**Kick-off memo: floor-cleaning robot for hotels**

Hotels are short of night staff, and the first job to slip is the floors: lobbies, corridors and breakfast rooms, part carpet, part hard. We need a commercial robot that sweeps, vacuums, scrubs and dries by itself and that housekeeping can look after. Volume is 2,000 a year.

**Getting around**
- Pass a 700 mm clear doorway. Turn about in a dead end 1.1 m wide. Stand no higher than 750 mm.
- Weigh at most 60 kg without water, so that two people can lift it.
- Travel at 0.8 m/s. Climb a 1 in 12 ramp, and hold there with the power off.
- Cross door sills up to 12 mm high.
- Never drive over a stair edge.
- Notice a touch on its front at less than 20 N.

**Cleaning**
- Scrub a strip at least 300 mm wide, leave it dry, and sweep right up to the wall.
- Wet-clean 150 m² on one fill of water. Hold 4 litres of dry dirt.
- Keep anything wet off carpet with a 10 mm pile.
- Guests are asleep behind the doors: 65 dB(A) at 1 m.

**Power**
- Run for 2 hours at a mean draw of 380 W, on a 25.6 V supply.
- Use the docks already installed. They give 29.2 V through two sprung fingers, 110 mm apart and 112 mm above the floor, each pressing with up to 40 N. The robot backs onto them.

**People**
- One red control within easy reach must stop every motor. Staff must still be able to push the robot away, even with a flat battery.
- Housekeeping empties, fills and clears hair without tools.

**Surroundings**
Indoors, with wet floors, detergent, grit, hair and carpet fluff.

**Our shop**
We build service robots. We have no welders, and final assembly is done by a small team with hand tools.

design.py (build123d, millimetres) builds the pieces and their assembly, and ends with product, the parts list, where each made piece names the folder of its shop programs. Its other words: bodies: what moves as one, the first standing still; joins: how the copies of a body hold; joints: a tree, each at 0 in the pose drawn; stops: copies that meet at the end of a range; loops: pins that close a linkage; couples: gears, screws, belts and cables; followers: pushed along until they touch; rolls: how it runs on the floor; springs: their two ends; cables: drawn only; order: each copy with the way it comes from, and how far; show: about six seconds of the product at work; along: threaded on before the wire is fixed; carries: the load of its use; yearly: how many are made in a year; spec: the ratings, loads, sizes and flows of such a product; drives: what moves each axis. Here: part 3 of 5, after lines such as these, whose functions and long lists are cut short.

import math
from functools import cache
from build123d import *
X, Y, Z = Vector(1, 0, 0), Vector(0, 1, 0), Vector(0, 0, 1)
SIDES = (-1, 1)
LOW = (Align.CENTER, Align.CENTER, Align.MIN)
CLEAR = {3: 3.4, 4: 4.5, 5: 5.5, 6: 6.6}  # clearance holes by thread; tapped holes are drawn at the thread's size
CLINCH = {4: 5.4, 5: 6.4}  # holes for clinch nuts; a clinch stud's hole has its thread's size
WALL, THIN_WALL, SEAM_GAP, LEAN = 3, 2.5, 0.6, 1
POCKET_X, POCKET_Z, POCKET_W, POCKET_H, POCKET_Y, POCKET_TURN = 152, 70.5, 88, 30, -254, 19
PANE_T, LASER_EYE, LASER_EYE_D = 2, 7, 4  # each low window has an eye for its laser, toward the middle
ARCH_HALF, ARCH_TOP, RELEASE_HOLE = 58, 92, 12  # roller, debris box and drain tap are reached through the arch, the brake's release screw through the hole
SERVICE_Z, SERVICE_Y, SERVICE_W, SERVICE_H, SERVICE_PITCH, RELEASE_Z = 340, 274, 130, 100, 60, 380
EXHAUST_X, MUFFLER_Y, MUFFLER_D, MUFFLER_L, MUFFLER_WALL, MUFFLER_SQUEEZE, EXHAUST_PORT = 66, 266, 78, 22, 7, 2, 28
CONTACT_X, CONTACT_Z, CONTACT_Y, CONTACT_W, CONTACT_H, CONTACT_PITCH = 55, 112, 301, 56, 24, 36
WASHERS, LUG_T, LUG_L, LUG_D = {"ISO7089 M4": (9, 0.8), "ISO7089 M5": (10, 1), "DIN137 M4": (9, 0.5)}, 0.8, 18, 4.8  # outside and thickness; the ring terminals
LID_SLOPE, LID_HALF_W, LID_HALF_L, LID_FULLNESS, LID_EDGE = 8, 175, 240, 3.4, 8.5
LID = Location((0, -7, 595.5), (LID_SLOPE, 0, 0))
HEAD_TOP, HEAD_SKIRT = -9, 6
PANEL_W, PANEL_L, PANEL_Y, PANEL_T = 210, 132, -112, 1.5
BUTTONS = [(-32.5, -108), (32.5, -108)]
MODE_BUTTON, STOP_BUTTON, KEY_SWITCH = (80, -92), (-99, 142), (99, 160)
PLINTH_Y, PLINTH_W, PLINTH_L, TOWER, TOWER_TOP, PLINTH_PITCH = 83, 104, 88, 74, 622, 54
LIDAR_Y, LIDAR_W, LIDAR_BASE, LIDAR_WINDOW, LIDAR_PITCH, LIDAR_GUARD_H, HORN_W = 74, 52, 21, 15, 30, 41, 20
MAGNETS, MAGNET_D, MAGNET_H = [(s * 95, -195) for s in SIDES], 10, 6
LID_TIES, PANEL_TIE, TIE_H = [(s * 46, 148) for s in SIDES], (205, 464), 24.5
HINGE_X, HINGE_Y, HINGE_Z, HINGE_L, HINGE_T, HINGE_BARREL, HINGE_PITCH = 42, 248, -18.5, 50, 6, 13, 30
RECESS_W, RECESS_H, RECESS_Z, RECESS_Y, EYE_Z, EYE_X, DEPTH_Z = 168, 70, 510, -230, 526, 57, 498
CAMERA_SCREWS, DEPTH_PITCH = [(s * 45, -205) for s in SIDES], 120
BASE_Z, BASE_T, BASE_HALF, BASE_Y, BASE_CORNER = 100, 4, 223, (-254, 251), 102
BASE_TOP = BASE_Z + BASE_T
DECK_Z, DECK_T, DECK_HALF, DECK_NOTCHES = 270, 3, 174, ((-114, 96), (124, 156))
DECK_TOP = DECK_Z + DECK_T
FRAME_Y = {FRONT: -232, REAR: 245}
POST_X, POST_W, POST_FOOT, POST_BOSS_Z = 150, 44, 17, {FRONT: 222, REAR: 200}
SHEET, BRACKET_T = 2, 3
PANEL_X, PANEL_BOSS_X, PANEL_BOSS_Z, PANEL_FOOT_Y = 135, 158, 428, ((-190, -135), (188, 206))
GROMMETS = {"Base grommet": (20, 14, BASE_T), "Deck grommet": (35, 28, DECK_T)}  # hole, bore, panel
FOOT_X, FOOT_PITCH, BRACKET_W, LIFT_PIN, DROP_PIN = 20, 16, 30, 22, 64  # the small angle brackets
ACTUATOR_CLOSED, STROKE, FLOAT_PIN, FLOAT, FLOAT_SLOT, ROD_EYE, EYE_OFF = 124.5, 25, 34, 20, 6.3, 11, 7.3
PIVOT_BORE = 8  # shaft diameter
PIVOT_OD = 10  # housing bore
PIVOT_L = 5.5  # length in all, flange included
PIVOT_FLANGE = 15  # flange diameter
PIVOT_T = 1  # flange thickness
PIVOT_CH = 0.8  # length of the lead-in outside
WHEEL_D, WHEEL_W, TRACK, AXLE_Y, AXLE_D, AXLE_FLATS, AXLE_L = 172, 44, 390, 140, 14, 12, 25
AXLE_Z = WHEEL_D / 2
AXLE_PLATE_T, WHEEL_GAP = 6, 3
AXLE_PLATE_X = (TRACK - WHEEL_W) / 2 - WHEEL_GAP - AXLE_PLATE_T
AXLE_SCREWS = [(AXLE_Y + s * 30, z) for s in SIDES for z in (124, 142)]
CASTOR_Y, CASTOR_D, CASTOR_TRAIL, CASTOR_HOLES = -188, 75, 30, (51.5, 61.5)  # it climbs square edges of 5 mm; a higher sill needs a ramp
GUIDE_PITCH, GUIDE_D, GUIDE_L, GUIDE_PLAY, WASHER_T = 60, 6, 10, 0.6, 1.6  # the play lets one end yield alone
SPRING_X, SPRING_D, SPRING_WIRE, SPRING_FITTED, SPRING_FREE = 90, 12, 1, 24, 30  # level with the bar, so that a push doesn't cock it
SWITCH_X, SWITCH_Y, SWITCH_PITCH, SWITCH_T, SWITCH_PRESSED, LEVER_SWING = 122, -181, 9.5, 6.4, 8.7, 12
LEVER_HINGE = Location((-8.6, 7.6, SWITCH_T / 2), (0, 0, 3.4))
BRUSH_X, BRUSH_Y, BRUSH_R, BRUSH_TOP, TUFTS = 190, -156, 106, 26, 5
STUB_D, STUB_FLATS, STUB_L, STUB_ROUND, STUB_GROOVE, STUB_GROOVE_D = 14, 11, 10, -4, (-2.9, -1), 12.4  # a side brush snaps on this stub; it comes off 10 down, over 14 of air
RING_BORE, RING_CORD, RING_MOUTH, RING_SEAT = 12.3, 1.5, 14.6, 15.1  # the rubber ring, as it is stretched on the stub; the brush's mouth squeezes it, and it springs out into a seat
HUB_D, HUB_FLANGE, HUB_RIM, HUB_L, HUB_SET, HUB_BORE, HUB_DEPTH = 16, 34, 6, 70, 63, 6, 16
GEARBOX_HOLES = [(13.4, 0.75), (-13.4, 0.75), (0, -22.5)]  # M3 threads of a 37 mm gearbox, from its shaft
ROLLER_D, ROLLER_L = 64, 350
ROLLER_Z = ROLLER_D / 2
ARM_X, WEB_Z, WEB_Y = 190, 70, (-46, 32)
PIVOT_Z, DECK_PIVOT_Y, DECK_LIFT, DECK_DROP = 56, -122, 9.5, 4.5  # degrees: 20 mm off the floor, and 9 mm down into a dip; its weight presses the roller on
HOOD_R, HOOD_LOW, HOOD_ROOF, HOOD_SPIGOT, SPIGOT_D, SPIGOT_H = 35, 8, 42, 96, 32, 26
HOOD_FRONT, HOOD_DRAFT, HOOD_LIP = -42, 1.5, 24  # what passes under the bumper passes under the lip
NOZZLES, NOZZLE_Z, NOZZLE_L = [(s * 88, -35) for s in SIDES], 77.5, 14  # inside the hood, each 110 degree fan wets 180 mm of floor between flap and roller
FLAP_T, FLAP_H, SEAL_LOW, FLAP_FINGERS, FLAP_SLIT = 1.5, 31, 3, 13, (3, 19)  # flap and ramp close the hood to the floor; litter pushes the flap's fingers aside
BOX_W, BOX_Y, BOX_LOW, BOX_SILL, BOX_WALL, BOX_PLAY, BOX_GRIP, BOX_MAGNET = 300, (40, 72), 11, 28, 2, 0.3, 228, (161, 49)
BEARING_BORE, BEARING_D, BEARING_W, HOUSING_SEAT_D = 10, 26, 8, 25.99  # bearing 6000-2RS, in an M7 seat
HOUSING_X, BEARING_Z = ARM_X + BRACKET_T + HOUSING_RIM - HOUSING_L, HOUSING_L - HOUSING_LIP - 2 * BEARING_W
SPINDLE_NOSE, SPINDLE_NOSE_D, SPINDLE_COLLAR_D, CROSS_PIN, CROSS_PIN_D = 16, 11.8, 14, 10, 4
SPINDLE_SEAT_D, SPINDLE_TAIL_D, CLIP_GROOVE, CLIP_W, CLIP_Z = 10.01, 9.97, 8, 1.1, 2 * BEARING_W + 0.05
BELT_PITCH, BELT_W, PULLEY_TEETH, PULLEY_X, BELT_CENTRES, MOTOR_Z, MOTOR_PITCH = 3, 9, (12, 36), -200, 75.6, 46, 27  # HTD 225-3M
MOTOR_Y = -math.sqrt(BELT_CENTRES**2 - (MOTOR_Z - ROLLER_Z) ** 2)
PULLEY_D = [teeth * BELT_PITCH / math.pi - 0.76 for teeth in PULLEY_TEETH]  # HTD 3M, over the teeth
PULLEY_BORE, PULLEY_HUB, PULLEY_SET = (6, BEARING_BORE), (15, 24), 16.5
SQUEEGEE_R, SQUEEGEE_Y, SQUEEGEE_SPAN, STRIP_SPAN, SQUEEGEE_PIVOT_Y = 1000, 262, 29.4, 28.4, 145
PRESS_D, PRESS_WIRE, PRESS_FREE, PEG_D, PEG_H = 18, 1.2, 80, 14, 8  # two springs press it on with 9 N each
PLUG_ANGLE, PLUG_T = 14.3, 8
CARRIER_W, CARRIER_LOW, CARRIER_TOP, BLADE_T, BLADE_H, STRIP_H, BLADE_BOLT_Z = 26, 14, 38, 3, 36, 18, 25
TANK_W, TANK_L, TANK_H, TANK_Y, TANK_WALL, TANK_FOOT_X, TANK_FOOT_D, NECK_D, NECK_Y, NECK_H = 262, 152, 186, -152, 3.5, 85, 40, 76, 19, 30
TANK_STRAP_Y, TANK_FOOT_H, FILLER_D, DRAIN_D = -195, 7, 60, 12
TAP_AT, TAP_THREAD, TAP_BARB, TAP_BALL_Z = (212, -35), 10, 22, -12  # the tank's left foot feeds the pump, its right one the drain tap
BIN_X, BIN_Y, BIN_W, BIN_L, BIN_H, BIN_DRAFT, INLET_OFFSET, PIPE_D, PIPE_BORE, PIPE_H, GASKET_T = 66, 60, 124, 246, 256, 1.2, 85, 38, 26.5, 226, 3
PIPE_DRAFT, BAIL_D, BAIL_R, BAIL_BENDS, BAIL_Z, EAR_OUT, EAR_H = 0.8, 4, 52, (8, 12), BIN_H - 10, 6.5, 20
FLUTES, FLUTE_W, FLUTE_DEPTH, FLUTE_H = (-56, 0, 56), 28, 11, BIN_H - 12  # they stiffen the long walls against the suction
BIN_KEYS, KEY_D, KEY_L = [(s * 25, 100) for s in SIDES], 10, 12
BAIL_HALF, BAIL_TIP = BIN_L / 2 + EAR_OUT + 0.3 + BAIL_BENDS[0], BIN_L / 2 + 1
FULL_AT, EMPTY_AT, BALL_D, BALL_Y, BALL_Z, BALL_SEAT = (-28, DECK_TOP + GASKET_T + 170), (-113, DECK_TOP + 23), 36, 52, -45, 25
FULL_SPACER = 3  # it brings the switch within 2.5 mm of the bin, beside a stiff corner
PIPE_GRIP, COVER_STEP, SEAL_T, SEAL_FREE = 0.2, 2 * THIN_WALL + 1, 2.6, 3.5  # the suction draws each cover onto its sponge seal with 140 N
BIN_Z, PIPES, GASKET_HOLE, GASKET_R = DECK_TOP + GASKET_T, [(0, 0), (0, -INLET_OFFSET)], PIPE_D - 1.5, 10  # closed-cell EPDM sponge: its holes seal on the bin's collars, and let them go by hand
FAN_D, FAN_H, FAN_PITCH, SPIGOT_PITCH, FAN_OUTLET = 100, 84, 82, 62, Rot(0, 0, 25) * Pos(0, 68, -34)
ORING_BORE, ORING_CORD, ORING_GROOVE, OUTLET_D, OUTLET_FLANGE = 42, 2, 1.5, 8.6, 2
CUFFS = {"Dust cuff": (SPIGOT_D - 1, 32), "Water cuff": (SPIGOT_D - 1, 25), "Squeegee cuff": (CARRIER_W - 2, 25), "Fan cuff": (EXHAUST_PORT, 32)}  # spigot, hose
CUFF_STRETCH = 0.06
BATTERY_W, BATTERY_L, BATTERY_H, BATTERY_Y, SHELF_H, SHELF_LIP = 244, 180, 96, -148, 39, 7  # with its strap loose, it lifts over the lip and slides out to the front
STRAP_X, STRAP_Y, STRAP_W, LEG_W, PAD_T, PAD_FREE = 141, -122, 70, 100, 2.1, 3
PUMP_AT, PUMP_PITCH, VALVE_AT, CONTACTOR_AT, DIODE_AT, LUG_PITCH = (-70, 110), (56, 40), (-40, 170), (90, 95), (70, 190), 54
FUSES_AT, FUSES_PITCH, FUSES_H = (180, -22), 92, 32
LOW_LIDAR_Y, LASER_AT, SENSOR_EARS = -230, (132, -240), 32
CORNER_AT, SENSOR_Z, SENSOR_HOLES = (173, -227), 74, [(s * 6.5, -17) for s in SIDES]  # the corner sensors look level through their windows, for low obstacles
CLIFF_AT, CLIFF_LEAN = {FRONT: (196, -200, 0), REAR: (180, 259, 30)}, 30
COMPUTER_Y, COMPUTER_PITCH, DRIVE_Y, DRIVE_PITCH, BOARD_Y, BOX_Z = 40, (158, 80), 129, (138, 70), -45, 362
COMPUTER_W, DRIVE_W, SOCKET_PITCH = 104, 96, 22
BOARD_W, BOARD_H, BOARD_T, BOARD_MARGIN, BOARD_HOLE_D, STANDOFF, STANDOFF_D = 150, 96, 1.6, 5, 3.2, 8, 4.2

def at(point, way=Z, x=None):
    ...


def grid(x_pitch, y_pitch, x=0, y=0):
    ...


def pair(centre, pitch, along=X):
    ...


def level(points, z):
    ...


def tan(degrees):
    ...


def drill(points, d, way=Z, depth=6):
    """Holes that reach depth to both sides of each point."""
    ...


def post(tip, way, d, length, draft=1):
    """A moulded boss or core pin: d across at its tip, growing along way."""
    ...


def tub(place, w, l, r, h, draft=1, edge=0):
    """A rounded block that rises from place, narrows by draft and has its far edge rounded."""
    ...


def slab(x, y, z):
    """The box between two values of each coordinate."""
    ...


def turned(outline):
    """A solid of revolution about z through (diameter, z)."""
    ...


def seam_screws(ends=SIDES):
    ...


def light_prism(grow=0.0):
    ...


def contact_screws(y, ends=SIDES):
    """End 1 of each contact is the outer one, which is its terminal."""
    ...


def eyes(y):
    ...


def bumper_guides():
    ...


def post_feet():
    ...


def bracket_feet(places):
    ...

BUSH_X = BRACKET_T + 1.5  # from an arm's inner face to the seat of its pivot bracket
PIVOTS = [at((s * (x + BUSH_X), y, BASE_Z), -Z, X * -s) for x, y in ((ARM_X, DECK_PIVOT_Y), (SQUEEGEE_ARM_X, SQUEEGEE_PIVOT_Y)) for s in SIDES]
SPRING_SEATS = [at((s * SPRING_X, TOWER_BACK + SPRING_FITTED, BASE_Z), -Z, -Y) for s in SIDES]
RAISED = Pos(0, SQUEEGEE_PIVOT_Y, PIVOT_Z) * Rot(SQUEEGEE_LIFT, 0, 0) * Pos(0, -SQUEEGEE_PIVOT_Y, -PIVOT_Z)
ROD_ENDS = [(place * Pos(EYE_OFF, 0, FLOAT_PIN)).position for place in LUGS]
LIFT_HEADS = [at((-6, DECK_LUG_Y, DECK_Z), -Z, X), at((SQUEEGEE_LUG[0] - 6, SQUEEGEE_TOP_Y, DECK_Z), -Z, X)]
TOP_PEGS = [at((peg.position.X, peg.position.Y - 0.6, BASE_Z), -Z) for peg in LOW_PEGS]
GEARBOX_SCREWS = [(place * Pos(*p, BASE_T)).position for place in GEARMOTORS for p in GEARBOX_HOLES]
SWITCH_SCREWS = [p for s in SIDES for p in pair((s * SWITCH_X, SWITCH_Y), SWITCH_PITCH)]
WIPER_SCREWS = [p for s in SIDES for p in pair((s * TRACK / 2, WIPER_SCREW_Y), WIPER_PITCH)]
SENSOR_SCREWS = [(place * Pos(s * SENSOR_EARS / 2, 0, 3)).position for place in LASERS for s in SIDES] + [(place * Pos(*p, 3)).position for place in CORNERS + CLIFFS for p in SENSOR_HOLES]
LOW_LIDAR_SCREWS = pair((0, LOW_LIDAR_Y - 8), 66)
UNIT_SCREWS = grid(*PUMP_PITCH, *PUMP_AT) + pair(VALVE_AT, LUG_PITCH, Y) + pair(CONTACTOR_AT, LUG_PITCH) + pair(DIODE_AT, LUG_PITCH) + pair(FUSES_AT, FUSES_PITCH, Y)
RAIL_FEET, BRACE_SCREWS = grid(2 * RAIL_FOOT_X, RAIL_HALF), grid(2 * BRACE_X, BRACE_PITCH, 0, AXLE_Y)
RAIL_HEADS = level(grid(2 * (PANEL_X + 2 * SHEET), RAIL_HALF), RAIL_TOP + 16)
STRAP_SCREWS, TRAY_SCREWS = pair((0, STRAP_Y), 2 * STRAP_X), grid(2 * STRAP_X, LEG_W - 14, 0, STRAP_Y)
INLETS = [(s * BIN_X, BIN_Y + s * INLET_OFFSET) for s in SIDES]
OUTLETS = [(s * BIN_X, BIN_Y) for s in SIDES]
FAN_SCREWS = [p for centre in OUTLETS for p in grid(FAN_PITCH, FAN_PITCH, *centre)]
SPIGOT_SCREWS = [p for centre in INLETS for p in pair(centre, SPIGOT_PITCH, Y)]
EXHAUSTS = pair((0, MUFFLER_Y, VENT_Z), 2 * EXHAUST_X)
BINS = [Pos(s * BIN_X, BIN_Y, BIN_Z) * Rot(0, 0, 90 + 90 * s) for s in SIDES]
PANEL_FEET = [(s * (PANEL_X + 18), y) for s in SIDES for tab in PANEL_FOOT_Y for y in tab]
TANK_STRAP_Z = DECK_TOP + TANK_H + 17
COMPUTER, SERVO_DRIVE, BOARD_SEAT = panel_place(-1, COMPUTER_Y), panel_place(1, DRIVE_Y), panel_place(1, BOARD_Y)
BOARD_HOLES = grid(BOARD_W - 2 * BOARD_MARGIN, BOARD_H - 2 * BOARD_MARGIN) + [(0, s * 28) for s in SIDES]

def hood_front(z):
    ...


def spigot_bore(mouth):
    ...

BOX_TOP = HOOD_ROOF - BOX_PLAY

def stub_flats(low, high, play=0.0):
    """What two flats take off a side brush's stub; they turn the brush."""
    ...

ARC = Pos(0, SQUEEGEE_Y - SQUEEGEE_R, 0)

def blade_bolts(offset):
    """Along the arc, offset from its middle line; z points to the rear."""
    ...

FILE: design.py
def fluted_tub(inset=0.0):
    outside = tub(Pos(0, 0, BIN_H + inset) * Rot(180, 0, 0), BIN_W - 2 * inset, BIN_L - 2 * inset, 18 - inset, BIN_H, BIN_DRAFT, 8 - inset)
    reach = FLUTE_DEPTH + BIN_H * tan(BIN_DRAFT) + inset
    return outside.cut(*[tub(Pos(s * BIN_W / 2, y, -1), 2 * reach, FLUTE_W + 2 * inset, 8 + inset, FLUTE_H + 1 + inset, BIN_DRAFT) for s in SIDES for y in FLUTES])


def bin_body(inset=0.0):
    """The bin's room; two standpipes rise through its floor."""
    return fluted_tub(inset).cut(*[post(p, -Z, PIPE_BORE + 2 * inset, PIPE_H + 10, PIPE_DRAFT) for p in level(PIPES, PIPE_H + THIN_WALL - inset)])


def bin_moulding():
    with BuildPart() as tank:
        add(fluted_tub())
        for s in SIDES:  # a hollow ear for the bail
            add(tub(Pos(0, s * BIN_L / 2, BIN_H) * Rot(180, 0, 0), 19, 2 * EAR_OUT, 3, EAR_H))
            add(tub(Pos(0, s * (BIN_L / 2 + 2), BIN_H - EAR_H - 0.1), 13.5, 4, 1, EAR_H - THIN_WALL), mode=Mode.SUBTRACT)
        add(bin_body(THIN_WALL), mode=Mode.SUBTRACT)
        add([post(p, -Z, 8, 12) for p in level(BIN_KEYS, 13)])  # blind bosses for the key
        add([post(p, -Z, 3.1, 12, 0.6) for p in level(BIN_KEYS, 11)], mode=Mode.SUBTRACT)
        with Locations(*PIPES):  # collars that find the deck's ports
            add(turned([(0, -GASKET_T - 2.5), (GASKET_HOLE - 0.3, -GASKET_T - 2.5), (PIPE_D, -GASKET_T - 0.5), (PIPE_D + 0.1, 0.5), (0, 0.5)]))
        add([post(p, -Z, PIPE_BORE, PIPE_H + 10, PIPE_DRAFT) for p in level(PIPES, PIPE_H + 1)], mode=Mode.SUBTRACT)
    return tank.part


BAIL_HOLES = pair((0, 0, BAIL_Z), BIN_L + 2 * EAR_OUT, Y)


def make_bin():
    with BuildPart() as tank:
        add(bin_moulding())
        drill(BAIL_HOLES, BAIL_D + 0.3, Y, 4)
    return tank.part


def make_bail():
    """Upright, about its pivot along y; its ends spring into the bin's ears. The wire is spring-hard: a full bin stresses it to 430 MPa of the 1100 at which it yields."""
    with BuildPart() as bail:
        with BuildLine(Plane.YZ) as path:
            FilletPolyline((-BAIL_TIP, 0), (-BAIL_HALF, 0), (-BAIL_HALF, BAIL_R), (BAIL_HALF, BAIL_R), (BAIL_HALF, 0), (BAIL_TIP, 0), radius=[*BAIL_BENDS, *BAIL_BENDS[::-1]])
        with BuildSketch(Plane.XZ.offset(BAIL_TIP)):
            Circle(BAIL_D / 2)
        sweep(path=path.wire())
    return bail.part


def handle_body(inset=0.0):
    return tub(Pos(0, 0, -inset), 28 - 2 * inset, 110 - 2 * inset, 12 - inset, 12, 2, 5 - inset)


def make_bin_cover():
    with BuildPart() as cover:
        add(tub(Pos(), BIN_W, BIN_L, 18, THIN_WALL))
        add(tub(Rot(180, 0, 0), BIN_W - COVER_STEP, BIN_L - COVER_STEP, 18 - COVER_STEP / 2, 10, BIN_DRAFT))
        add(tub(Pos(0, 0, -10), BIN_W - COVER_STEP - 3.6, BIN_L - COVER_STEP - 3.6, 16.2 - COVER_STEP / 2, 10), mode=Mode.SUBTRACT)
        add(handle_body())
        add(handle_body(THIN_WALL), mode=Mode.SUBTRACT)
    return cover.part


def make_bin_gasket():
    with BuildPart() as gasket:
        with BuildSketch():
            with Locations((0, -INLET_OFFSET / 2 + 30)):
                RectangleRounded(BIN_W - 28, BIN_L - 46, GASKET_R)
        extrude(amount=GASKET_T)
        drill(PIPES, GASKET_HOLE)
    return gasket.part


def make_hose_spigot():
    with BuildPart() as spigot:
        with BuildSketch():
            Circle(26)
            SlotCenterToCenter(SPIGOT_PITCH, 12)
        extrude(amount=WALL)
        add(post((0, 0, SPIGOT_H), -Z, SPIGOT_D - 1, SPIGOT_H - 2, 0.7))
        add(spigot_bore((0, 0, SPIGOT_H)), mode=Mode.SUBTRACT)
        add(turned([(ORING_BORE - 0.2, 0), (ORING_BORE + 5.2, 0), (ORING_BORE + 5.1, ORING_GROOVE), (ORING_BORE - 0.1, ORING_GROOVE)]), mode=Mode.SUBTRACT)
        drill(pair((0, 0), SPIGOT_PITCH), CLEAR[4])
    return spigot.part


def muffler_body(inset=0.0):
    """A cup, along z from its floor, which is glued on its tab, to the rim that the rear shell presses on."""
    return post((0, 0, inset), Z, MUFFLER_D - 1 - 2 * inset, MUFFLER_L)


def make_muffler():
    with BuildPart() as cup:
        add(muffler_body())
        add([muffler_body(MUFFLER_WALL), post((0, 0, 0), Z, EXHAUST_PORT, MUFFLER_L)], mode=Mode.SUBTRACT)
    return cup.part


def make_bumper_spring():
    """The room that its coils take."""
    with BuildPart() as spring:
        Cylinder(SPRING_D / 2, SPRING_FITTED, align=LOW)
        Hole(SPRING_D / 2 - SPRING_WIRE)
    return spring.part


def make_control_board():
    with BuildPart() as board:
        Box(BOARD_W, BOARD_H, BOARD_T, align=LOW)
        drill(BOARD_HOLES, BOARD_HOLE_D)
    return board.part


# ---------------------------------------------------------------- bought units
def block(w, l, z, r=2, centre=(0, 0), mode=Mode.ADD):
    with BuildSketch(Plane.XY.offset(z[0])) as outline:
        with Locations(centre):
            RectangleRounded(w, l, r)
    extrude(outline.sketch, z[1] - z[0], dir=Z, mode=mode)


def rod(d, z, centre=(0, 0), mode=Mode.ADD):
    with Locations((*centre, z[0])):
        Cylinder(d / 2, z[1] - z[0], align=LOW, mode=mode)


def prism(sides, flats, z, mode=Mode.ADD):
    with BuildSketch(Plane.XY.offset(z[0])) as outline:
        RegularPolygon(flats / 2, sides, major_radius=False)
    extrude(outline.sketch, z[1] - z[0], dir=Z, mode=mode)


def make_hub_stator():
    """Along the axle from the seat of its plate; stator, bearings, encoder and brake are one drum."""
    with BuildPart() as stator:
        add(turned([(0, -AXLE_L), (AXLE_D - 1.5, -AXLE_L), (AXLE_D, 1 - AXLE_L), (AXLE_D, 0), (22, 0), (22, 2.8), (17, 2.8), (17, 11), (128, 11), (128, 37), (17, 37), (17, 43), (0, 43)]))
        add([slab((-9, 9), (s * AXLE_FLATS / 2, s * 9), (-AXLE_L, 0)) for s in SIDES], mode=Mode.SUBTRACT)
        prism(6, 5, (39, 43), Mode.SUBTRACT)  # the brake's release screw
    return stator.part


def make_hub_rotor():
    low, high = WHEEL_GAP, WHEEL_GAP + WHEEL_W
    with BuildPart() as rotor:
        add(turned([(17.06, low), (148, low), (148, high), (134, high), (128, high - 2), (44, high - 2), (40, high), (RELEASE_HOLE, high), (RELEASE_HOLE, 43.2), (17.06, 43.2), (17.06, 37.2), (130, 37.2), (130, 10.8), (17.06, 10.8)]))
        with Locations((0, 0, high)), PolarLocations(70, 6):
            Hole(2.5, 2)
    return rotor.part


def make_hub_tyre():
    grooves = [point for z in (15, 25, 35) for point in ((WHEEL_D, z - 1), (WHEEL_D - 4, z - 1), (WHEEL_D - 4, z + 1), (WHEEL_D, z + 1))]
    low, high = WHEEL_GAP, WHEEL_GAP + WHEEL_W
    return turned([(148, low), (WHEEL_D - 8, low), (WHEEL_D, low + 4), *grooves, (WHEEL_D, high - 4), (WHEEL_D - 8, high), (148, high)])


def make_castor_plate():
    with BuildPart() as plate:
        block(67, 77, (-2.5, 0), 6)
        add(turned([(0, -2.5), (36, -2.5), (46, -6.5), (10, -6.5), (10, -14.1), (15, -14.1), (10, -16.5), (0, -16.5)]))  # ball race and king pin
        drill(grid(*CASTOR_HOLES), CLEAR[6], Z, 3)
    return plate.part


def make_castor_fork():
    axle = CASTOR_D / 2 - BASE_Z
    with BuildPart() as fork:
        with BuildSketch(Plane.YZ) as side:
            Polygon((-25, -11.5), (-25, -20), (CASTOR_TRAIL - 8, axle - 10), (CASTOR_TRAIL + 12, axle - 10), (25, -11.5), align=None)
            fillet(side.vertices().group_by(Axis.Y)[0], 7)
        extrude(amount=18.5, both=True)
        add(slab((-16, 16), (-50, 60), (-90, -14)), mode=Mode.SUBTRACT)
        rod(48, (-11.5, -6.6))
        drill([(0, 0, -10)], 10.1)
        with Locations(at((0, CASTOR_TRAIL, axle), X)):
            Cylinder(4, 46)
    return fork.part


def make_castor_wheel():
    half = [(8.1, 15.9), (18, 15.9), (18, 6), (52, 6), (56, 12.5), (CASTOR_D - 8, 12.5), (CASTOR_D, 8.5)]
    return turned([(d, -z) for d, z in half] + half[::-1])


def make_gear_motor():
    with BuildPart() as motor:
        rod(37, (-24, 0), (0, -7))
        rod(34.5, (-55, -24), (0, -7))
        rod(10, (-57.5, -55), (0, -7))
        rod(12, (0, 6))
        drill([(0, 0)], 6.06)
        drill(GEARBOX_HOLES, 3)
    return motor.part


def make_gear_motor_shaft():
    with BuildPart() as shaft:
        rod(5.98, (-5.9, 21))
        add(slab((-3, 3), (2.5, 4), (9, 21)), mode=Mode.SUBTRACT)
    return shaft.part


def make_side_brush():
    with BuildPart() as tuft:  # as the floor bends it
        for r, width, z, t in ((25, 8, 19, 5), (BRUSH_R, 16, 1.1, 2)):
            with BuildSketch(Plane.YZ.offset(r)):
                with Locations((0, z)):
                    Rectangle(width, t)
        loft(ruled=True)
    with BuildPart() as socket:
        rod(STUB_D + 0.2, (BRUSH_TOP - STUB_L - 0.5, BRUSH_TOP))
        add(stub_flats(0, BRUSH_TOP + 2, 0.2), mode=Mode.SUBTRACT)
        rod(RING_MOUTH, (BRUSH_TOP + STUB_ROUND - 0.3, BRUSH_TOP + 1))
        rod(RING_SEAT, [BRUSH_TOP + z for z in STUB_GROOVE])
    with BuildPart() as brush:
        add(turned([(0, 14), (48, 14), (56, 17), (56, BRUSH_TOP), (0, BRUSH_TOP)]))
        with PolarLocations(0, TUFTS):
            add(tuft.part)
        add(socket.part, mode=Mode.SUBTRACT)

    return brush.part


def make_roller():
    """Along z; the notch at the low end takes the cross pin."""
    half = ROLLER_L / 2
    with BuildPart() as roller:
        rod(36, (-half, half))
        with BuildSketch(Plane.XY.offset(2 - half)):
            with PolarLocations(ROLLER_D / 2 - 8.1, 10):
                Rectangle(16, 4)
        extrude(amount=ROLLER_L - 4)
        drill([(0, 0, -half), (0, 0, half)], 12, Z, SPINDLE_NOSE + 2)
        add(slab((-13, 13), (-2.1, 2.1), (-half, 9 - half)), mode=Mode.SUBTRACT)
    return roller.part


def make_brush_motor():
    with BuildPart() as motor:
        add(turned([(0, 2), (18, 2), (18, 0), (57, 0), (57, -12), (55, -12), (55, -58), (57, -58), (57, -72), (51, -75), (0, -75)]))
        drill([(0, 0)], 6.06, Z, 60)
        drill(grid(MOTOR_PITCH, MOTOR_PITCH), 4, Z, 8)
    return motor.part


def make_brush_motor_shaft():
    with BuildPart() as shaft:
        rod(5.98, (-59.9, 30))
        add(slab((2.5, 4), (-3, 3), (15, 30)), mode=Mode.SUBTRACT)
    return shaft.part


def pulley(k):
    d, rim = PULLEY_D[k], PULLEY_D[k] + 4.5
    with BuildPart() as wheel:
        add(turned([(PULLEY_BORE[k], 0), (rim, 0), (rim, 1.2), (d, 1.2), (d, 11.5), (rim, 11.5), (rim, 12.7), (PULLEY_HUB[k], 12.7), (PULLEY_HUB[k], 20.2), (PULLEY_BORE[k], 20.2)]))
        with Locations((0, 0, 6.35)), PolarLocations(d / 2 - 0.3, PULLEY_TEETH[k]):
            Cylinder(0.95, 10.3, mode=Mode.SUBTRACT)
        drill([(PULLEY_HUB[k] / 2, 0, PULLEY_SET)], 4, X, PULLEY_HUB[k] / 2)
    return wheel.part


def make_motor_pulley():
    return pulley(0)


def make_roller_pulley():
    return pulley(1)


def make_belt():
    """From the motor's axis at the origin to the roller's on +x; without its teeth."""
    with BuildPart() as belt:
        for back, mode in ((1.2, Mode.ADD), (0, Mode.SUBTRACT)):
            small, large = (d / 2 + back for d in PULLEY_D)
            sin = (small - large) / BELT_CENTRES
            cos = math.sqrt(1 - sin * sin)
            with BuildSketch():
                with BuildLine():
                    for s in SIDES:
                        Line((small * sin, s * small * cos), (BELT_CENTRES + large * sin, s * large * cos))
                    ThreePointArc((small * sin, small * cos), (-small, 0), (small * sin, -small * cos))
                    ThreePointArc((BELT_CENTRES + large * sin, large * cos), (BELT_CENTRES + large, 0), (BELT_CENTRES + large * sin, -large * cos))
                make_face()
            extrude(amount=BELT_W / 2, both=True, mode=mode)
    return belt.part


def eye(width):
    with Locations(Rot(0, 90, 0)):
        Cylinder(7, width)


def make_actuator_case():
    """Hangs from its pin, which lies along x."""
    with BuildPart() as case:
        eye(11.6)
        block(11.6, 12, (-13, 0), 1)
        block(44, 24, (-34, -12), 8, (11, 0))
        rod(20, (-100, -34))
        rod(20, (-82, -34), (22, 0))
        rod(12.1, (-100, -30), mode=Mode.SUBTRACT)
        drill([(0, 0)], 6.05, X, 7)
    return case.part


def make_actuator_rod():
    with BuildPart() as ram:
        eye(ROD_EYE)
        rod(ROD_EYE - 0.4, (0, 10))
        rod(12, (10, ACTUATOR_CLOSED - 31))
        drill([(0, 0)], 6.05, X, 7)
    return ram.part

def make_fan():
    """Hangs from its mounting plate; it draws in at the top and blows out through the spigot at its side."""
    with BuildPart() as fan:
        block(FAN_PITCH + 12, FAN_PITCH + 12, (-3, 0), 6)
        add(turned([(0, -3), (FAN_D - 10, -3), (FAN_D, -10), (FAN_D, -FAN_H + 22), (64, -FAN_H + 18), (64, -FAN_H), (0, -FAN_H)]))
        drill([(0, 0)], 36, Z, 12)
        with Locations(FAN_OUTLET * Rot(90, 0, 0)):
            Cylinder(EXHAUST_PORT / 2, 26, align=LOW)
            Hole(12.5, 24)
        drill(grid(FAN_PITCH, FAN_PITCH), CLEAR[4], Z, 4)
    return fan.part


def pipe_seat(depth):
    """The bore that grips a standpipe so far below its top."""
    return PIPE_BORE + 2 * THIN_WALL + 2 * (depth + THIN_WALL) * tan(PIPE_DRAFT) - PIPE_GRIP, -depth


def make_filter():
    """Wedges on the taper of a standpipe; its shoulder stays clear."""
    with BuildPart() as cartridge:
        add(turned([pipe_seat(80), (84, -80), (84, -74), (60, -74), (60, 22), (84, 22), (84, 28), (0, 28), (0, 20), (26, 20), (26, 5), pipe_seat(-5)]))
        with BuildSketch(Plane.XY.offset(-74)):
            Polygon(*[((41 - 9 * (k % 2)) * math.cos(k * math.pi / 24), (41 - 9 * (k % 2)) * math.sin(k * math.pi / 24)) for k in range(48)], align=None)
            Circle(25, mode=Mode.SUBTRACT)
        extrude(amount=96)
    return cartridge.part


def pipe_cap():
    """A hollow cap that wedges on a standpipe."""
    add(turned([pipe_seat(18), (40, -18), (40, 28), (0, 28), (0, 25), (26, 25), (26, 5), pipe_seat(-5)]))


def make_float_valve():
    """The air rises through a seat that faces down, and crosses to the standpipe; the water lifts the ball against that seat."""
    floor = BALL_Z - BALL_D / 2
    with BuildPart() as cage:
        pipe_cap()
        add(slab((-14, 14), (14, BALL_Y), (3, 28)))
        rod(BALL_D + 7, (floor - 3, 28), (0, BALL_Y))
        add(slab((-11.5, 11.5), (0, BALL_Y), (5.5, 25)), mode=Mode.SUBTRACT)
        rod(BALL_SEAT, (0, 25), (0, BALL_Y), Mode.SUBTRACT)
        rod(BALL_D + 1, (floor, 0), (0, BALL_Y), Mode.SUBTRACT)
        with Locations((0, BALL_Y, floor / 2 - 2)), PolarLocations(BALL_D / 2 + 2, 4, 45):
            Box(12, 18, -floor - 4, mode=Mode.SUBTRACT)
    return cage.part


def make_float_ball():
    with BuildPart() as ball:
        Sphere(BALL_D / 2)
    return ball.part


def make_inlet_elbow():
    """Turns the dirty water against the bin's end wall, away from the float."""
    with BuildPart() as elbow:
        pipe_cap()
        add(slab((-11.5, 11.5), (-25, 0), (5.5, 25)), mode=Mode.SUBTRACT)
    return elbow.part


def make_cover_seal():
    """As it is stretched round the cover's plug."""
    with BuildPart() as seal:
        block(BIN_W, BIN_L, (-SEAL_FREE, 0), 18)
        block(BIN_W - COVER_STEP, BIN_L - COVER_STEP, (-SEAL_FREE, 0), 18 - COVER_STEP / 2, mode=Mode.SUBTRACT)
    return seal.part


def make_battery_pad():
    with BuildPart() as pad:
        block(30, STRAP_W - 2, (-PAD_FREE, 0))
    return pad.part


def cuff(name):
    """The end of a suction hose; z = 0 is the tip of the spigot that it is pushed onto."""
    spigot, hose = CUFFS[name]
    bore = round(spigot * (1 - CUFF_STRETCH), 1)
    return turned([(spigot + 1, -18), (spigot + 6, -18), (spigot + 6, 0), (hose + 5, 8), (hose, 8), (hose, 2), (spigot - 5, 2), (spigot - 5, 0), (bore, 0), (bore, -15)])


def make_tie_mount():
    """Its cable runs along x."""
    with BuildPart() as mount:
        block(19, 19, (0, 2))
        block(5, 6, (2, TIE_H - 5), 1)
        with Locations(at((0, 0, TIE_H), X)):
            Cylinder(5.8, 4.8)
            Hole(4.5, 3)
    return mount.part


def make_battery():
    with BuildPart() as battery:
        block(BATTERY_W, BATTERY_L, (0, BATTERY_H), 6)
        chamfer(battery.faces().sort_by(Axis.Z)[-1].edges() + battery.faces().sort_by(Axis.Z)[0].edges(), 2)
        add(slab((80, 110), (BATTERY_L / 2, BATTERY_L / 2 + 12), (15, 31)))  # keyed socket
    return battery.part


def make_pump():
    with BuildPart() as pump:
        block(PUMP_PITCH[0] + 12, PUMP_PITCH[1] + 12, (0, 3), 5)
        block(40, 30, (3, 22))
        add([post((-38, 0, 24), X, 30, 54, 0.1), slab((16, 44), (-14, 14), (8, 42))])
        add([post((44, s * 7, 34), X, 6, 12, 0.1) for s in SIDES])
        drill(grid(*PUMP_PITCH), CLEAR[4], Z, 4)
    return pump.part


def make_water_valve():
    with BuildPart() as valve:
        block(LUG_PITCH + 12, 22, (0, 3), 5)
        block(30, 22, (3, 20))
        rod(24, (20, 48))
        add([post((0, -24, 12), Y, 6, 16, 0.1), *(post((s * 5, 24, 12), -Y, 6, 16, 0.1) for s in SIDES)])  # one inlet, two outlets
        drill(pair((0, 0), LUG_PITCH), CLEAR[4], Z, 4)
    return valve.part


def make_contactor():
    with BuildPart() as contactor:
        block(LUG_PITCH + 12, 20, (0, 3), 5)
        rod(40, (3, 46))
        for s in SIDES:
            rod(8, (46, 60), (s * 10, 0))
        drill(pair((0, 0), LUG_PITCH), CLEAR[4], Z, 4)
    return contactor.part


def make_dock_diode():
    with BuildPart() as diode:
        block(LUG_PITCH + 12, 20, (0, 3), 5)
        block(38, 20, (3, 18))
        drill(pair((0, 0), LUG_PITCH), CLEAR[4], Z, 4)
    return diode.part


def make_fuse_box():
    with BuildPart() as box:
        block(20, FUSES_PITCH + 12, (0, 3), 5)
        block(44, FUSES_PITCH - 14, (0, FUSES_H - 6), 4)
        with Locations((0, 0, FUSES_H - 6)), GridLocations(24, 16, 2, 5):  # keyed sockets
            Box(12, 12, 6, align=LOW)
        drill(pair((0, 0), FUSES_PITCH, Y), CLEAR[4], Z, 4)
    return box.part


def finned_case(pitch, width, height):
    with BuildPart() as case:
        block(pitch[0] + 12, width, (0, 3), 4)
        block(pitch[0] - 14, width, (3, height), 4)
        with Locations((0, 0, height)), GridLocations(8, 0, int(pitch[0] / 8) - 3, 1):
            Box(4.5, width, 14, mode=Mode.SUBTRACT)
        with GridLocations(SOCKET_PITCH, 0, 5, 1):  # keyed sockets along both long edges
            add(slab((-8, 8), (-width / 2 - 4, width / 2 + 4), (8, 18)))
        drill(grid(*pitch), CLEAR[4], Z, 4)
    return case.part


def make_computer():
    return finned_case(COMPUTER_PITCH, COMPUTER_W, 42)


def make_servo_drive():
    return finned_case(DRIVE_PITCH, DRIVE_W, 32)


def make_lidar_base():
    with BuildPart() as base:
        block(LIDAR_W, LIDAR_W, (0, LIDAR_BASE), 9)
        chamfer(base.faces().sort_by(Axis.Z)[-1].edges(), 2)
        drill(grid(LIDAR_PITCH, LIDAR_PITCH), 3)
    return base.part


def make_lidar_window():
    return turned([(0, 0), (46, 0), (47, LIDAR_WINDOW - 2), (50, LIDAR_WINDOW - 2), (50, LIDAR_WINDOW), (44, LIDAR_WINDOW + 1.5), (20, LIDAR_WINDOW + 2), (0, LIDAR_WINDOW + 2)])


def make_low_lidar():
    """It scans 21 above its foot, under the status light."""
    with BuildPart() as lidar:
        block(48, 48, (0, 13), 10)
        block(76, 12, (0, 3), 4, (0, -8))
        add(turned([(0, 13), (40, 13), (38, 26), (34, 27), (0, 27)]))
        drill(pair((0, -8), 66), CLEAR[3], Z, 4)
    return lidar.part


def make_line_laser():
    with BuildPart() as laser:
        block(SENSOR_EARS + 9, 12, (0, 3), 4)
        block(22, 20, (0, 42), 3)
        drill(pair((0, 0), SENSOR_EARS), CLEAR[3], Z, 4)
        drill([(0, 10, BASE_Z - POCKET_Z)], 8, Y, 1.5)
        drill(pair((0, 10, BASE_Z - POCKET_Z), 2 * LASER_EYE), LASER_EYE_D, Y, 1.5)
    return laser.part


def range_sensor(height, lens, way):
    """Hangs from its foot; its two lenses look along way."""
    with BuildPart() as sensor:
        block(22, 32, (0, 3), 3, (0, -6))
        block(22, 20, (0, height), 3)
        drill(SENSOR_HOLES, CLEAR[3], Z, 4)
        drill(pair(lens, 8), 6, way, 2.5)
    return sensor.part


def make_corner_sensor():
    return range_sensor(BASE_Z - SENSOR_Z + 7, (0, 10, BASE_Z - SENSOR_Z), Y)


def make_cliff_sensor():
    return range_sensor(BASE_Z - SENSOR_Z, (0, 4, BASE_Z - SENSOR_Z), (0, tan(CLIFF_LEAN), 1))


def make_depth_camera():
    """Looks along z from the back of its bracket."""
    with BuildPart() as camera:
        block(100, 18, (0, 5.5), 6)
        block(130, 14, (-4, 0), 4)
        block(104, 24, (-24, 0), 6)
        drill([(x, 0, 5.5) for x in (-36, -12, 36)], 9, Z, 0.6)
        drill(pair((0, 0), DEPTH_PITCH), CLEAR[3])
    return camera.part


def panel_unit(head_d, head_h, thread, length, dimple=0.0, sunk=1):
    """A round unit for one panel hole; its head seats on z = 0."""
    face = [(dimple, head_h), (dimple, head_h - sunk), (0, head_h - sunk)] if dimple else [(0, head_h)]
    return turned([(0, -length), (thread - 4, -length), (thread - 4, 8 - length), (thread, 8 - length), (thread, 0), (head_d, 0), (head_d, head_h - 0.8), (head_d - 1.6, head_h), *face])


PANEL_UNITS = {"Lit button": (36, 2.5, 30, 30, 24), "Mode button": (30, 3, 22, 30, 20), "Stop button body": (28, 5, 22, 44, 16.2, 12), "Key switch": (21, 5, 18, 30, 12), "Lamp": (23, 3, 18, 30),
               "Colour camera": (21, 3, 18, 30, 12), "Ultrasonic sensor": (23, 3, 18, 30, 16), "Breaker": (30, 10, 22, 36, 14), "Charge socket": (28, 4, 22, 30, 17),
               "Level switch": (22, 3.5, 18, 24), "Release switch": (28, 10, 22, 30, 14)}


def make_button_cap():
    return turned([(0, 1.5), (24, 1.5), (24, 2.8), (10, 3.2), (0, 3.2)])


def make_stop_head():
    return turned([(0, -2.8), (16.1, -2.8), (16.1, 9.1), (38, 9.1), (40, 10), (40, 17), (36, 20.5), (24, 22), (10, 22.5), (0, 22.5)])


def make_status_light():
    with BuildPart() as light:
        add(light_prism() & slab((-50, 50), (-278.4, -270), (0, 200)))
    return light.part


def hinge_leaf(leaf):
    """About its pin, which lies along x; leaf -1 is the lid's, with the middle knuckle."""
    with BuildPart() as part:
        inner = HINGE_BARREL / 2 + 0.3
        block(HINGE_L, HINGE_L / 2 - inner, (-HINGE_BARREL / 2, HINGE_T - HINGE_BARREL / 2), 2, (0, leaf * (HINGE_L / 2 + inner) / 2))
        for x0, x1 in [(-10, 10)] if leaf < 0 else [(-23, -10.1), (10.1, 23)]:
            add([slab((x0, x1), (0, leaf * (inner + 1)), (-HINGE_BARREL / 2, HINGE_T - HINGE_BARREL / 2)), Solid.make_cylinder(HINGE_BARREL / 2, x1 - x0, Plane((x0, 0, 0), z_dir=X))])
        with Locations(Rot(0, 90, 0)):
            Cylinder(3.02 if leaf < 0 else 3, 40, mode=Mode.SUBTRACT if leaf < 0 else Mode.ADD)
        drill(pair((0, leaf * HINGE_PITCH / 2), HINGE_PITCH), CLEAR[4], Z, 8)
    return part.part


def make_switch():
    """Subminiature microswitch, 20 x 10 x 6.4; its lever faces +y, and is drawn pressed."""
    with BuildPart() as switch:
        block(19.8, 10.2, (0, SWITCH_T), 0.5, (0, 2.2))
        drill(pair((0, 0, 3), SWITCH_PITCH), 2.35)
        drill([LEVER_HINGE.position], 1.3, Z, 1.9)
        add(slab((-4, -1), (4.5, 8), (2.15, 4.25)), mode=Mode.SUBTRACT)  # the plunger's guide
    return switch.part


def make_switch_lever():
    with BuildPart() as lever:
        with Locations(LEVER_HINGE):
            Cylinder(0.6, 3.6)
            Box(16, 0.3, 3.6, align=(Align.MIN, Align.CENTER, Align.CENTER))
        add(Solid.make_cylinder(1, 2.6, Plane((-2.5, 5.35, SWITCH_T / 2), z_dir=Y)))  # plunger
    return lever.part


def make_nozzle():
    with BuildPart() as nozzle:
        add(turned([(1, -NOZZLE_L), (6, -NOZZLE_L), (6, 0), (5, 4), (5, 10), (6, 10), (4.5, 15), (2.5, 15), (2.5, 2 - NOZZLE_L)]))
        prism(6, 10, (0, 4))
        rod(2.5, (0, 4), mode=Mode.SUBTRACT)
    return nozzle.part


def make_outlet_bush():
    """In the tank's drain hole; the outlet's stem squeezes it."""
    return turned([(8, -OUTLET_FLANGE), (18, -OUTLET_FLANGE), (18, 0), (DRAIN_D, 0), (DRAIN_D, TANK_WALL + 0.2), (DRAIN_D + 1.2, TANK_WALL + 0.2), (DRAIN_D - 1, TANK_WALL + 2.5), (8, TANK_WALL + 2.5)])


def make_tank_outlet():
    """Pushed into its bush from below, with a barb and a strainer inside the tank."""
    barb = OUTLET_FLANGE + TANK_WALL + 2.5
    with BuildPart() as outlet:
        add(turned([(0, -11), (14, -11), (14, 0), (OUTLET_D, 0), (OUTLET_D, barb), (OUTLET_D + 0.6, barb), (OUTLET_D - 1, barb + 9), (0, barb + 9)]))
        add(post((-20, 0, -6), X, 6, 16, 0.1))
        rod(5.5, (-9, barb + 7.5), mode=Mode.SUBTRACT)
        drill([(-10, 0, -6)], 4, X, 10)
        drill([(0, 0, barb + 4)], 4.5, Y)
    return outlet.part


def make_drain_tap():
    """Hangs under the base plate, with its barb above it and its stem along x."""
    with BuildPart() as tap:
        add(turned([(4, -29), (8, -29), (8, -22), (15, -22), (15, 0), (TAP_THREAD, 0), (TAP_THREAD, 11), (5.4, 11), (5.4, TAP_BARB - 5), (6.4, TAP_BARB - 5), (5, TAP_BARB), (4, TAP_BARB)]))
        with Locations(at((0, 0, TAP_BALL_Z), X)):
            Sphere(4.55, mode=Mode.SUBTRACT)
            Cylinder(2.55, 10, align=LOW, mode=Mode.SUBTRACT)
    return tap.part


def make_tap_handle():
    """Ball, stem and T handle, along z; the bore lies along the handle."""
    with BuildPart() as handle:
        Sphere(4.5)
        rod(5, (0, 10))
        block(22, 6, (9, 20), 2.5)
        drill([(0, 0)], 4, X)
    return handle.part


def make_ring_terminal():
    """Its lead leaves along x."""
    with BuildPart() as terminal:
        add([sleeve(4.3, 8.5, LUG_T), slab((3, 9), (-1.5, 1.5), (0, LUG_T))])
        with Locations(at((8, 0, LUG_D / 2 - 0.4), X)):
            Cylinder(LUG_D / 2, LUG_L - 8, align=LOW)
    return terminal.part


def make_tank_cap():
    return turned([(0, 0), (FILLER_D - 7, 0), (FILLER_D - 7, -10), (FILLER_D - 1, -10), (FILLER_D + 1.4, -TANK_WALL - 0.5), (FILLER_D + 0.8, -TANK_WALL), (FILLER_D + 0.8, 0), (FILLER_D + 10, 0), (FILLER_D + 10, 8), (FILLER_D + 6, 10), (0, 10)])


def sleeve(bore, d, length):
    return turned([(bore, 0), (d, 0), (d, length), (bore, length)])


def grommet(name):
    """A push-in grommet: a flange above the panel, a small barb below it."""
    hole, bore, t = GROMMETS[name]
    return turned([(bore, t + 1), (bore + 1.5, t + 2), (hole + 4, t + 2), (hole + 6, t + 1), (hole + 6, t), (hole, t), (hole, 0), (hole + 2.4, 0), (hole + 2.4, -0.4), (hole, -1.6), (bore + 1.5, -1.6), (bore, -1)])


def make_pivot_bush():
    with BuildPart() as bush:
        with Locations((0, 0, PIVOT_T - PIVOT_L)):
            Cylinder(PIVOT_OD / 2, PIVOT_L, align=(Align.CENTER, Align.CENTER, Align.MIN))
        chamfer(bush.edges().filter_by(GeomType.CIRCLE).sort_by(Axis.Z)[0], PIVOT_CH, PIVOT_CH * math.tan(math.radians(30)), reference=bush.faces().filter_by(GeomType.CYLINDER)[0])
        Cylinder(PIVOT_FLANGE / 2, PIVOT_T, align=(Align.CENTER, Align.CENTER, Align.MIN))
        Cylinder(PIVOT_BORE / 2, 3 * PIVOT_L, mode=Mode.SUBTRACT)
        rims = bush.edges().filter_by(GeomType.CIRCLE)
        chamfer(rims.group_by(Axis.Z)[-1].sort_by(SortBy.RADIUS)[0], 0.3 * PIVOT_T)
        fillet(rims.group_by(Axis.Z)[-1].sort_by(SortBy.RADIUS)[-1], 0.2 * PIVOT_T)
    return bush.part


def make_cross_pin():
    return turned([(0, 0), (CROSS_PIN_D - 0.8, 0), (CROSS_PIN_D, 0.4), (CROSS_PIN_D, 23.6), (CROSS_PIN_D - 0.8, 24), (0, 24)])


def make_e_clip():
    with BuildPart() as clip:
        add(sleeve(CLIP_GROOVE, 16, 1))
        add(slab((-3.4, 3.4), (0, 9), (0, 1)), mode=Mode.SUBTRACT)
    return clip.part


NUT_SIZES = {3: (5.5, 2.4, 4), 4: (7, 3.2, 5), 5: (8, 4.7, 6.2), 6: (10, 5.2, 7), 14: (21, 12.8, 17)}  # flats, height, height with a nylon ring


def nut(d, locking, thin=False):
    flats, height, full = NUT_SIZES[d]
    with BuildPart() as part:
        prism(6, flats, (0, d / 2 if thin else height))
        if locking:
            add(turned([(0, height), (0.94 * flats, height), (0.8 * flats, full), (0, full)]))
        Hole(d / 2)
    return part.part


def fastener(name):
    """By its standard's name. Nuts, washers and studs stand on z = 0; a screw's head bears there."""
    standard, size = name.removeprefix("HARD_").split()
    d, *length = (float(v) for v in size.lstrip("M").split("x"))
    if standard in ("ISO10511", "ISO4032", "ISO4035"):
        return nut(d, standard == "ISO10511", standard == "ISO4035")
    if standard == "CLINCH":
        body = {4: 7.9, 5: 8.7}[d]
        return turned([(d, -0.9), (CLINCH[d], -0.9), (CLINCH[d], 0), (body, 0), (body, 2), (d, 2)])
    if standard == "STUD":
        return turned([(0, 0), (d, 0), (d, length[0] - 0.12 * d), (0.77 * d, length[0]), (0, length[0])])
    if name in WASHERS:
        return sleeve(d + 0.3, *WASHERS[name])
    return sleeve(d + 0.4, 2 * d, WASHER_T) if standard == "NYLON" else screw(name)


def screw(name):
    """A screw by its standard's name; its head bears on z = 0."""
    standard, size = name.split()
    d, length = (float(v) for v in size.lstrip("M").split("x"))
    head = {"ISO7380": [(1.9 * d if d < 6 else 10.5, 0), (1.9 * d if d < 6 else 10.5, 0.1 * d), (1.45 * d, 0.38 * d), (0.8 * d, 0.55 * d)], "TAPPING": [(1.9 * d, 0), (1.9 * d, 0.48 * d), (1.24 * d, 0.83 * d)],
            "ISO4762": [(1.7 * d if d > 2 else 3.8, 0), (1.7 * d if d > 2 else 3.8, d)], "ISO4026": []}[standard]
    tip = [(0.2 * d, -length), (d, 0.8 * d - length)] if standard == "TAPPING" else [(0.77 * d, -length), (d, 0.12 * d - length)]
    top = head[-1][1] if head else 0
    with BuildPart() as part:
        add(turned([(0, -length), *tip, (d, 0), *head, (0, top)]))
        prism(4 if standard == "TAPPING" else 6, (0.62 if standard == "ISO7380" else 0.5) * d, (top - 0.4 * d, top), Mode.SUBTRACT)
    return part.part


def make_thumb_screw():
    """DIN 653 M5 x 8; its head bears on z = 0."""
    return turned([(0, -8), (4, -8), (5, -7.5), (5, 0), (19, 0), (20, 0.5), (20, 3.5), (19, 4), (0, 4)])


HAND_SCREWS = {"Carrier screw": (5, 0.8, 10), "Blade screw": (4, 0.7, 40)}  # heads to DIN 464: thread, pitch, length


def hand_screw(name):
    """Its collar bears on z = 0."""
    d, _, length = HAND_SCREWS[name]
    collar, top = d + 1.5, 2 * d + 1.5
    return turned([(0, -length), (d - 1, -length), (d, 0.5 - length), (d, 0), (2 * d, 0), (2 * d, collar), (4 * d - 1, collar), (4 * d, collar + 0.5), (4 * d, top - 0.5), (4 * d - 1, top), (0, top)])


SHOULDER_SCREWS = {"Float pin": (6, 16, 5, 9.5), "Pivot screw": (PIVOT_BORE, 10, 6, 11), "Actuator pin": (6, 12, 5, 9.5),
                   "Bumper guide": (GUIDE_D, GUIDE_L, 5, 9.5)}  # ISO 7379: shoulder d, its length, thread, its length


def shoulder_screw(name):
    d, length, thread, reach = SHOULDER_SCREWS[name]
    head, top = {6: 10, 8: 13}[d], length + d / 2 + 1.5
    with BuildPart() as part:
        add(turned([(0, -reach), (thread - 1, -reach), (thread, 0.5 - reach), (thread, 0), (d - 0.02, 0), (d - 0.02, length), (head, length), (head, top), (0, top)]))
        prism(6, d / 2, (top - 2.5, top), Mode.SUBTRACT)
    return part.part


# ---------------------------------------------------------------- where everything stands
def facing(points, way):
    return [at(p, way) for p in points]


def outward(points, way=X):
    """Places whose z points along way on the right side and against it on the left."""
    return [at(p, way * math.copysign(1, Vector(p).X)) for p in points]


def on_units(place, points, z):
    return [place * Pos(*p, z) for p in points]


def behind(places, grip):
    """The places of the nuts for screws that grip so much."""
    return [place * at((0, 0, -grip), -Z) for place in places]


def strut(top, low):
    """The places of an actuator's case and rod between its two pins."""
    return at(top, top - low, X), at(low, top - low, X)


POSTS = [Pos(s * POST_X, y, BASE_TOP) * Rot(0, 0, 90 + 90 * end) for end, y in FRAME_Y.items() for s in SIDES]
WHEELS = [at((s * (AXLE_PLATE_X + AXLE_PLATE_T), AXLE_Y, AXLE_Z), X * s, Y * s) for s in SIDES]
CASTOR = Pos(0, CASTOR_Y, BASE_Z)
CASTOR_AXLE = at((0, CASTOR_Y + CASTOR_TRAIL, CASTOR_D / 2), X)
BRUSHES = [Pos(s * BRUSH_X, BRUSH_Y, 0) for s in SIDES]
HOUSINGS = [at((x, 0, ROLLER_Z), X * s, Y * s) for s, x in zip(SIDES, (-HOUSING_X, HOUSING_X + BRACKET_T))]
BEARINGS = [place * Pos(0, 0, BEARING_Z + k * BEARING_W) for place in HOUSINGS for k in range(2)]
SPINDLES = [place * Pos(0, 0, BEARING_Z) for place in HOUSINGS]
BRUSH_MOTOR = at((-ARM_X, MOTOR_Y, MOTOR_Z), -X, Z)
PULLEYS = [at((PULLEY_X, y, z), -X, Z) for y, z in ((MOTOR_Y, MOTOR_Z), (0, ROLLER_Z))]
LIFT_PINS = [LIFT_HEADS[0] * at((0, 0, LIFT_PIN), X), LIFT_HEADS[1] * at((0, 0, DROP_PIN), X)]
SPRING_PINS = [place * at((0, 0, DROP_PIN), X) for place in SPRING_SEATS]
FLOAT_PINS = [at(p - X * (SHOULDER_SCREWS["Float pin"][1] - ROD_EYE / 2 - 0.1), X) for p in ROD_ENDS]
STRUTS = [strut(pin.position + X * 6, low) for pin, low in zip(LIFT_PINS, ROD_ENDS)]
SWITCHES = [at((s * SWITCH_X, SWITCH_Y, BASE_Z), -Z, -X) for s in SIDES]
BAIL_FOLD = math.degrees(math.acos((BIN_H + SEAL_T + THIN_WALL + BAIL_D / 2 - BAIL_Z) / BAIL_R))  # it lies on the cover
BAILS = [place * Pos(0, 0, BAIL_Z) * Rot(0, BAIL_FOLD, 0) for place in BINS]
FLOAT_VALVE = BINS[1] * Pos(0, 0, PIPE_H)
LEVEL_SWITCHES = [at((-PANEL_X, *EMPTY_AT), X), at((PANEL_X - FULL_SPACER, *FULL_AT), -X)]
FANS, MUFFLERS = [Pos(*p, DECK_Z) for p in OUTLETS], facing(EXHAUSTS, Y)
FLAP = at((0, hood_front(SEAL_LOW), SEAL_LOW), (0, -1, tan(HOOD_DRAFT)), X)
SKIDS = [at((-ARM_X, 0, 0), X, Y), at((ARM_X + BRACKET_T, 0, 0), -X, -Y)]
BLADE_SCREWS = [RAISED * place for place in blade_bolts(CARRIER_W / 2 + BLADE_T + SHEET)]
END_PLUGS = [RAISED * ARC * Rot(0, 0, s * PLUG_ANGLE) * at((-PLUG_T / 2, SQUEEGEE_R, 0), X, Y) for s in SIDES]
TANK = Pos(0, TANK_Y, DECK_TOP)
BATTERY, STRAP = Pos(0, BATTERY_Y, BASE_TOP + SHELF_H), Pos(0, STRAP_Y, BASE_TOP + SHEET)
DRAINS = [TANK * Pos(s * TANK_FOOT_X, 0, -TANK_FOOT_H) * Rot(0, 0, 90 + 90 * s) for s in SIDES]
TAP = Pos(*TAP_AT, BASE_Z)
TAP_HANDLE = TAP * at((0, 0, TAP_BALL_Z), X, Y)
SPIGOTS = [at((*p, DECK_Z), -Z, Y) for p in INLETS] + [at(p - Y * DECK_T, -Y, X) for p in EXHAUSTS]
PIVOT_SCREWS = [place * at((BUSH_X - BRACKET_T, 0, BASE_Z - PIVOT_Z), -X) for place in PIVOTS]
GUIDES = facing(level(bumper_guides(), BASE_Z), -Z)
MAGNET_PLACES = on_units(LID, MAGNETS, -LID_EDGE) + on_units(LID, MAGNETS, HEAD_TOP - MAGNET_H) + [Pos(*BOX_MAGNET, z) for z in (HOOD_ROOF, BOX_TOP - MAGNET_H)]
TIES = [LID * at((*p, -THIN_WALL), -Z, Y) for p in LID_TIES] + [at((s * (PANEL_X + SHEET), *PANEL_TIE), X * s, Y) for s in SIDES]
HINGES = [LID * Pos(s * HINGE_X, HINGE_Y, HINGE_Z + HINGE_BARREL / 2) for s in SIDES]
LIDAR = Pos(0, LIDAR_Y, TOWER_TOP + SHEET)
BOARD = BOARD_SEAT * Pos(0, 0, STANDOFF)
BRACKET_BACK = RECESS_Y + THIN_WALL + SHEET
LIT_BUTTONS, EYES = on_units(LID, BUTTONS, 0), facing(eyes(RECESS_Y), -Y)
MODE, STOP, KEY = on_units(LID, [MODE_BUTTON, STOP_BUTTON, KEY_SWITCH], 0)
SOCKET, BREAKER = facing(pair((0, SERVICE_Y, SERVICE_Z), SERVICE_PITCH), Y)
RELEASE = at((0, SERVICE_Y, RELEASE_Z), Y)
# Along a terminal stud: contact, band, washer, nut, ring terminal, spring washer, lock nut. Only metal lies between the two nuts
TERMINALS = [at(p, -Y, X * -s) for s, p in zip(SIDES, contact_screws(CONTACT_Y + BRACKET_T, [1]))]
FIRST_NUT = BRACKET_T + WALL + WASHERS["ISO7089 M4"][1]
LUG_SEAT = FIRST_NUT + NUT_SIZES[4][1]
RING_NUT_H = 5
RING_NUTS = {30: [(place, THIN_WALL + PANEL_T) for place in LIT_BUTTONS], 22: [(MODE, THIN_WALL + PANEL_T), (STOP, THIN_WALL), (SOCKET, WALL), (BREAKER, WALL), (RELEASE, WALL)],
             18: [(KEY, THIN_WALL), *[(place, THIN_WALL + SHEET) for place in EYES], *zip(LEVEL_SWITCHES, (SHEET, SHEET + FULL_SPACER))],
             TAP_THREAD: [(at(TAP.position, -Z), BASE_T)]}  # each with the thickness that it grips

FIXINGS = {  # what a set of fasteners holds: their kind and their places. Screws without a lock nut have a locking patch
    "castor": ("STUD M6x16", facing(level(grid(*CASTOR_HOLES, 0, CASTOR_Y), BASE_TOP), -Z)),
    "axles": ("ISO7380 M6x14", outward([(s * (AXLE_PLATE_X - BASE_T - BRACKET_T), y, z) for s in SIDES for y, z in AXLE_SCREWS], -X)),
    "axle nuts": ("ISO10511 M14x1.5", behind(WHEELS, AXLE_PLATE_T)),
    "gear motors": ("ISO7380 M3x8", facing(GEARBOX_SCREWS, -Z)),
    "hubs": ("ISO4026 M4x5", [place * at((0, -7.5, BRUSH_TOP + HUB_SET), -Y) for place in BRUSHES]),
    "low brackets": ("ISO7380 M4x8", facing(bracket_feet(PIVOTS + SPRING_SEATS), -Z)),
    "spring pegs": ("ISO4762 M5x10", SPRING_PINS),
    "pin nuts": ("ISO10511 M5", behind(LIFT_PINS + SPRING_PINS, BRACKET_T)),
    "float washers": ("ISO7089 M5", behind(FLOAT_PINS, 0)),
    "eye washers": ("NYLON M6", [place * Pos(0, 0, BRACKET_T + 0.2) for place in FLOAT_PINS]),
    "float nuts": ("ISO10511 M5", behind(FLOAT_PINS, 1)),
    "top pegs": ("ISO7380 M4x12", [place * Pos(0, 0, PEG_H) for place in TOP_PEGS]),
    "pivot nuts": ("ISO10511 M6", behind(PIVOT_SCREWS, BRACKET_T)),
    "guide nuts": ("ISO4032 M5", behind(GUIDES, BASE_T)),
    "guide washers": ("NYLON M6", [place * Pos(0, 0, GUIDE_L - WASHER_T) for place in GUIDES]),
    "switches": ("ISO4762 M2x10", facing(level(SWITCH_SCREWS, BASE_Z - SWITCH_T), -Z)),
    "sensors": ("ISO7380 M3x6", facing(SENSOR_SCREWS, -Z)),
    "low lidar": ("ISO7380 M3x6", facing(level(LOW_LIDAR_SCREWS, BASE_TOP + 3), Z)),
    "units": ("ISO7380 M4x8", facing(level(UNIT_SCREWS, BASE_TOP + 3), Z)),
    "tray": ("ISO7380 M4x8", facing(level(TRAY_SCREWS, BASE_TOP + SHEET), Z)),
    "battery": ("ISO7380 M4x8", facing(level(STRAP_SCREWS, BASE_TOP + 2 * SHEET), Z)),
    "post feet": ("ISO7380 M5x10", facing(level(post_feet(), BASE_Z), -Z)),
    "post tops": ("ISO7380 M5x8", facing(level(post_feet(), DECK_TOP), Z)),

    "braces": ("ISO7380 M5x10", facing(level(BRACE_SCREWS, DECK_TOP), Z)),
    "rail feet": ("ISO7380 M4x8", facing(level(RAIL_FEET, BASE_TOP + SHEET), Z)),
    "wipers": ("ISO7380 M4x8", facing(level(WIPER_SCREWS, BASE_TOP + 2 * SHEET), Z)),
    "rail heads": ("ISO7380 M4x8", outward(RAIL_HEADS)),
    "seams": ("ISO7380 M4x10", seam_screws()),
    "under deck": ("STUD M4x12", facing(level(SPIGOT_SCREWS + bracket_feet(LIFT_HEADS) + FAN_SCREWS, DECK_TOP), -Z)),
    "panels": ("ISO7380 M5x8", facing(level(PANEL_FEET, DECK_TOP + SHEET), Z)),
    "tank strap": ("ISO7380 M4x8", outward(pair((0, TANK_STRAP_Y, TANK_STRAP_Z), 2 * (PANEL_X + SHEET)))),
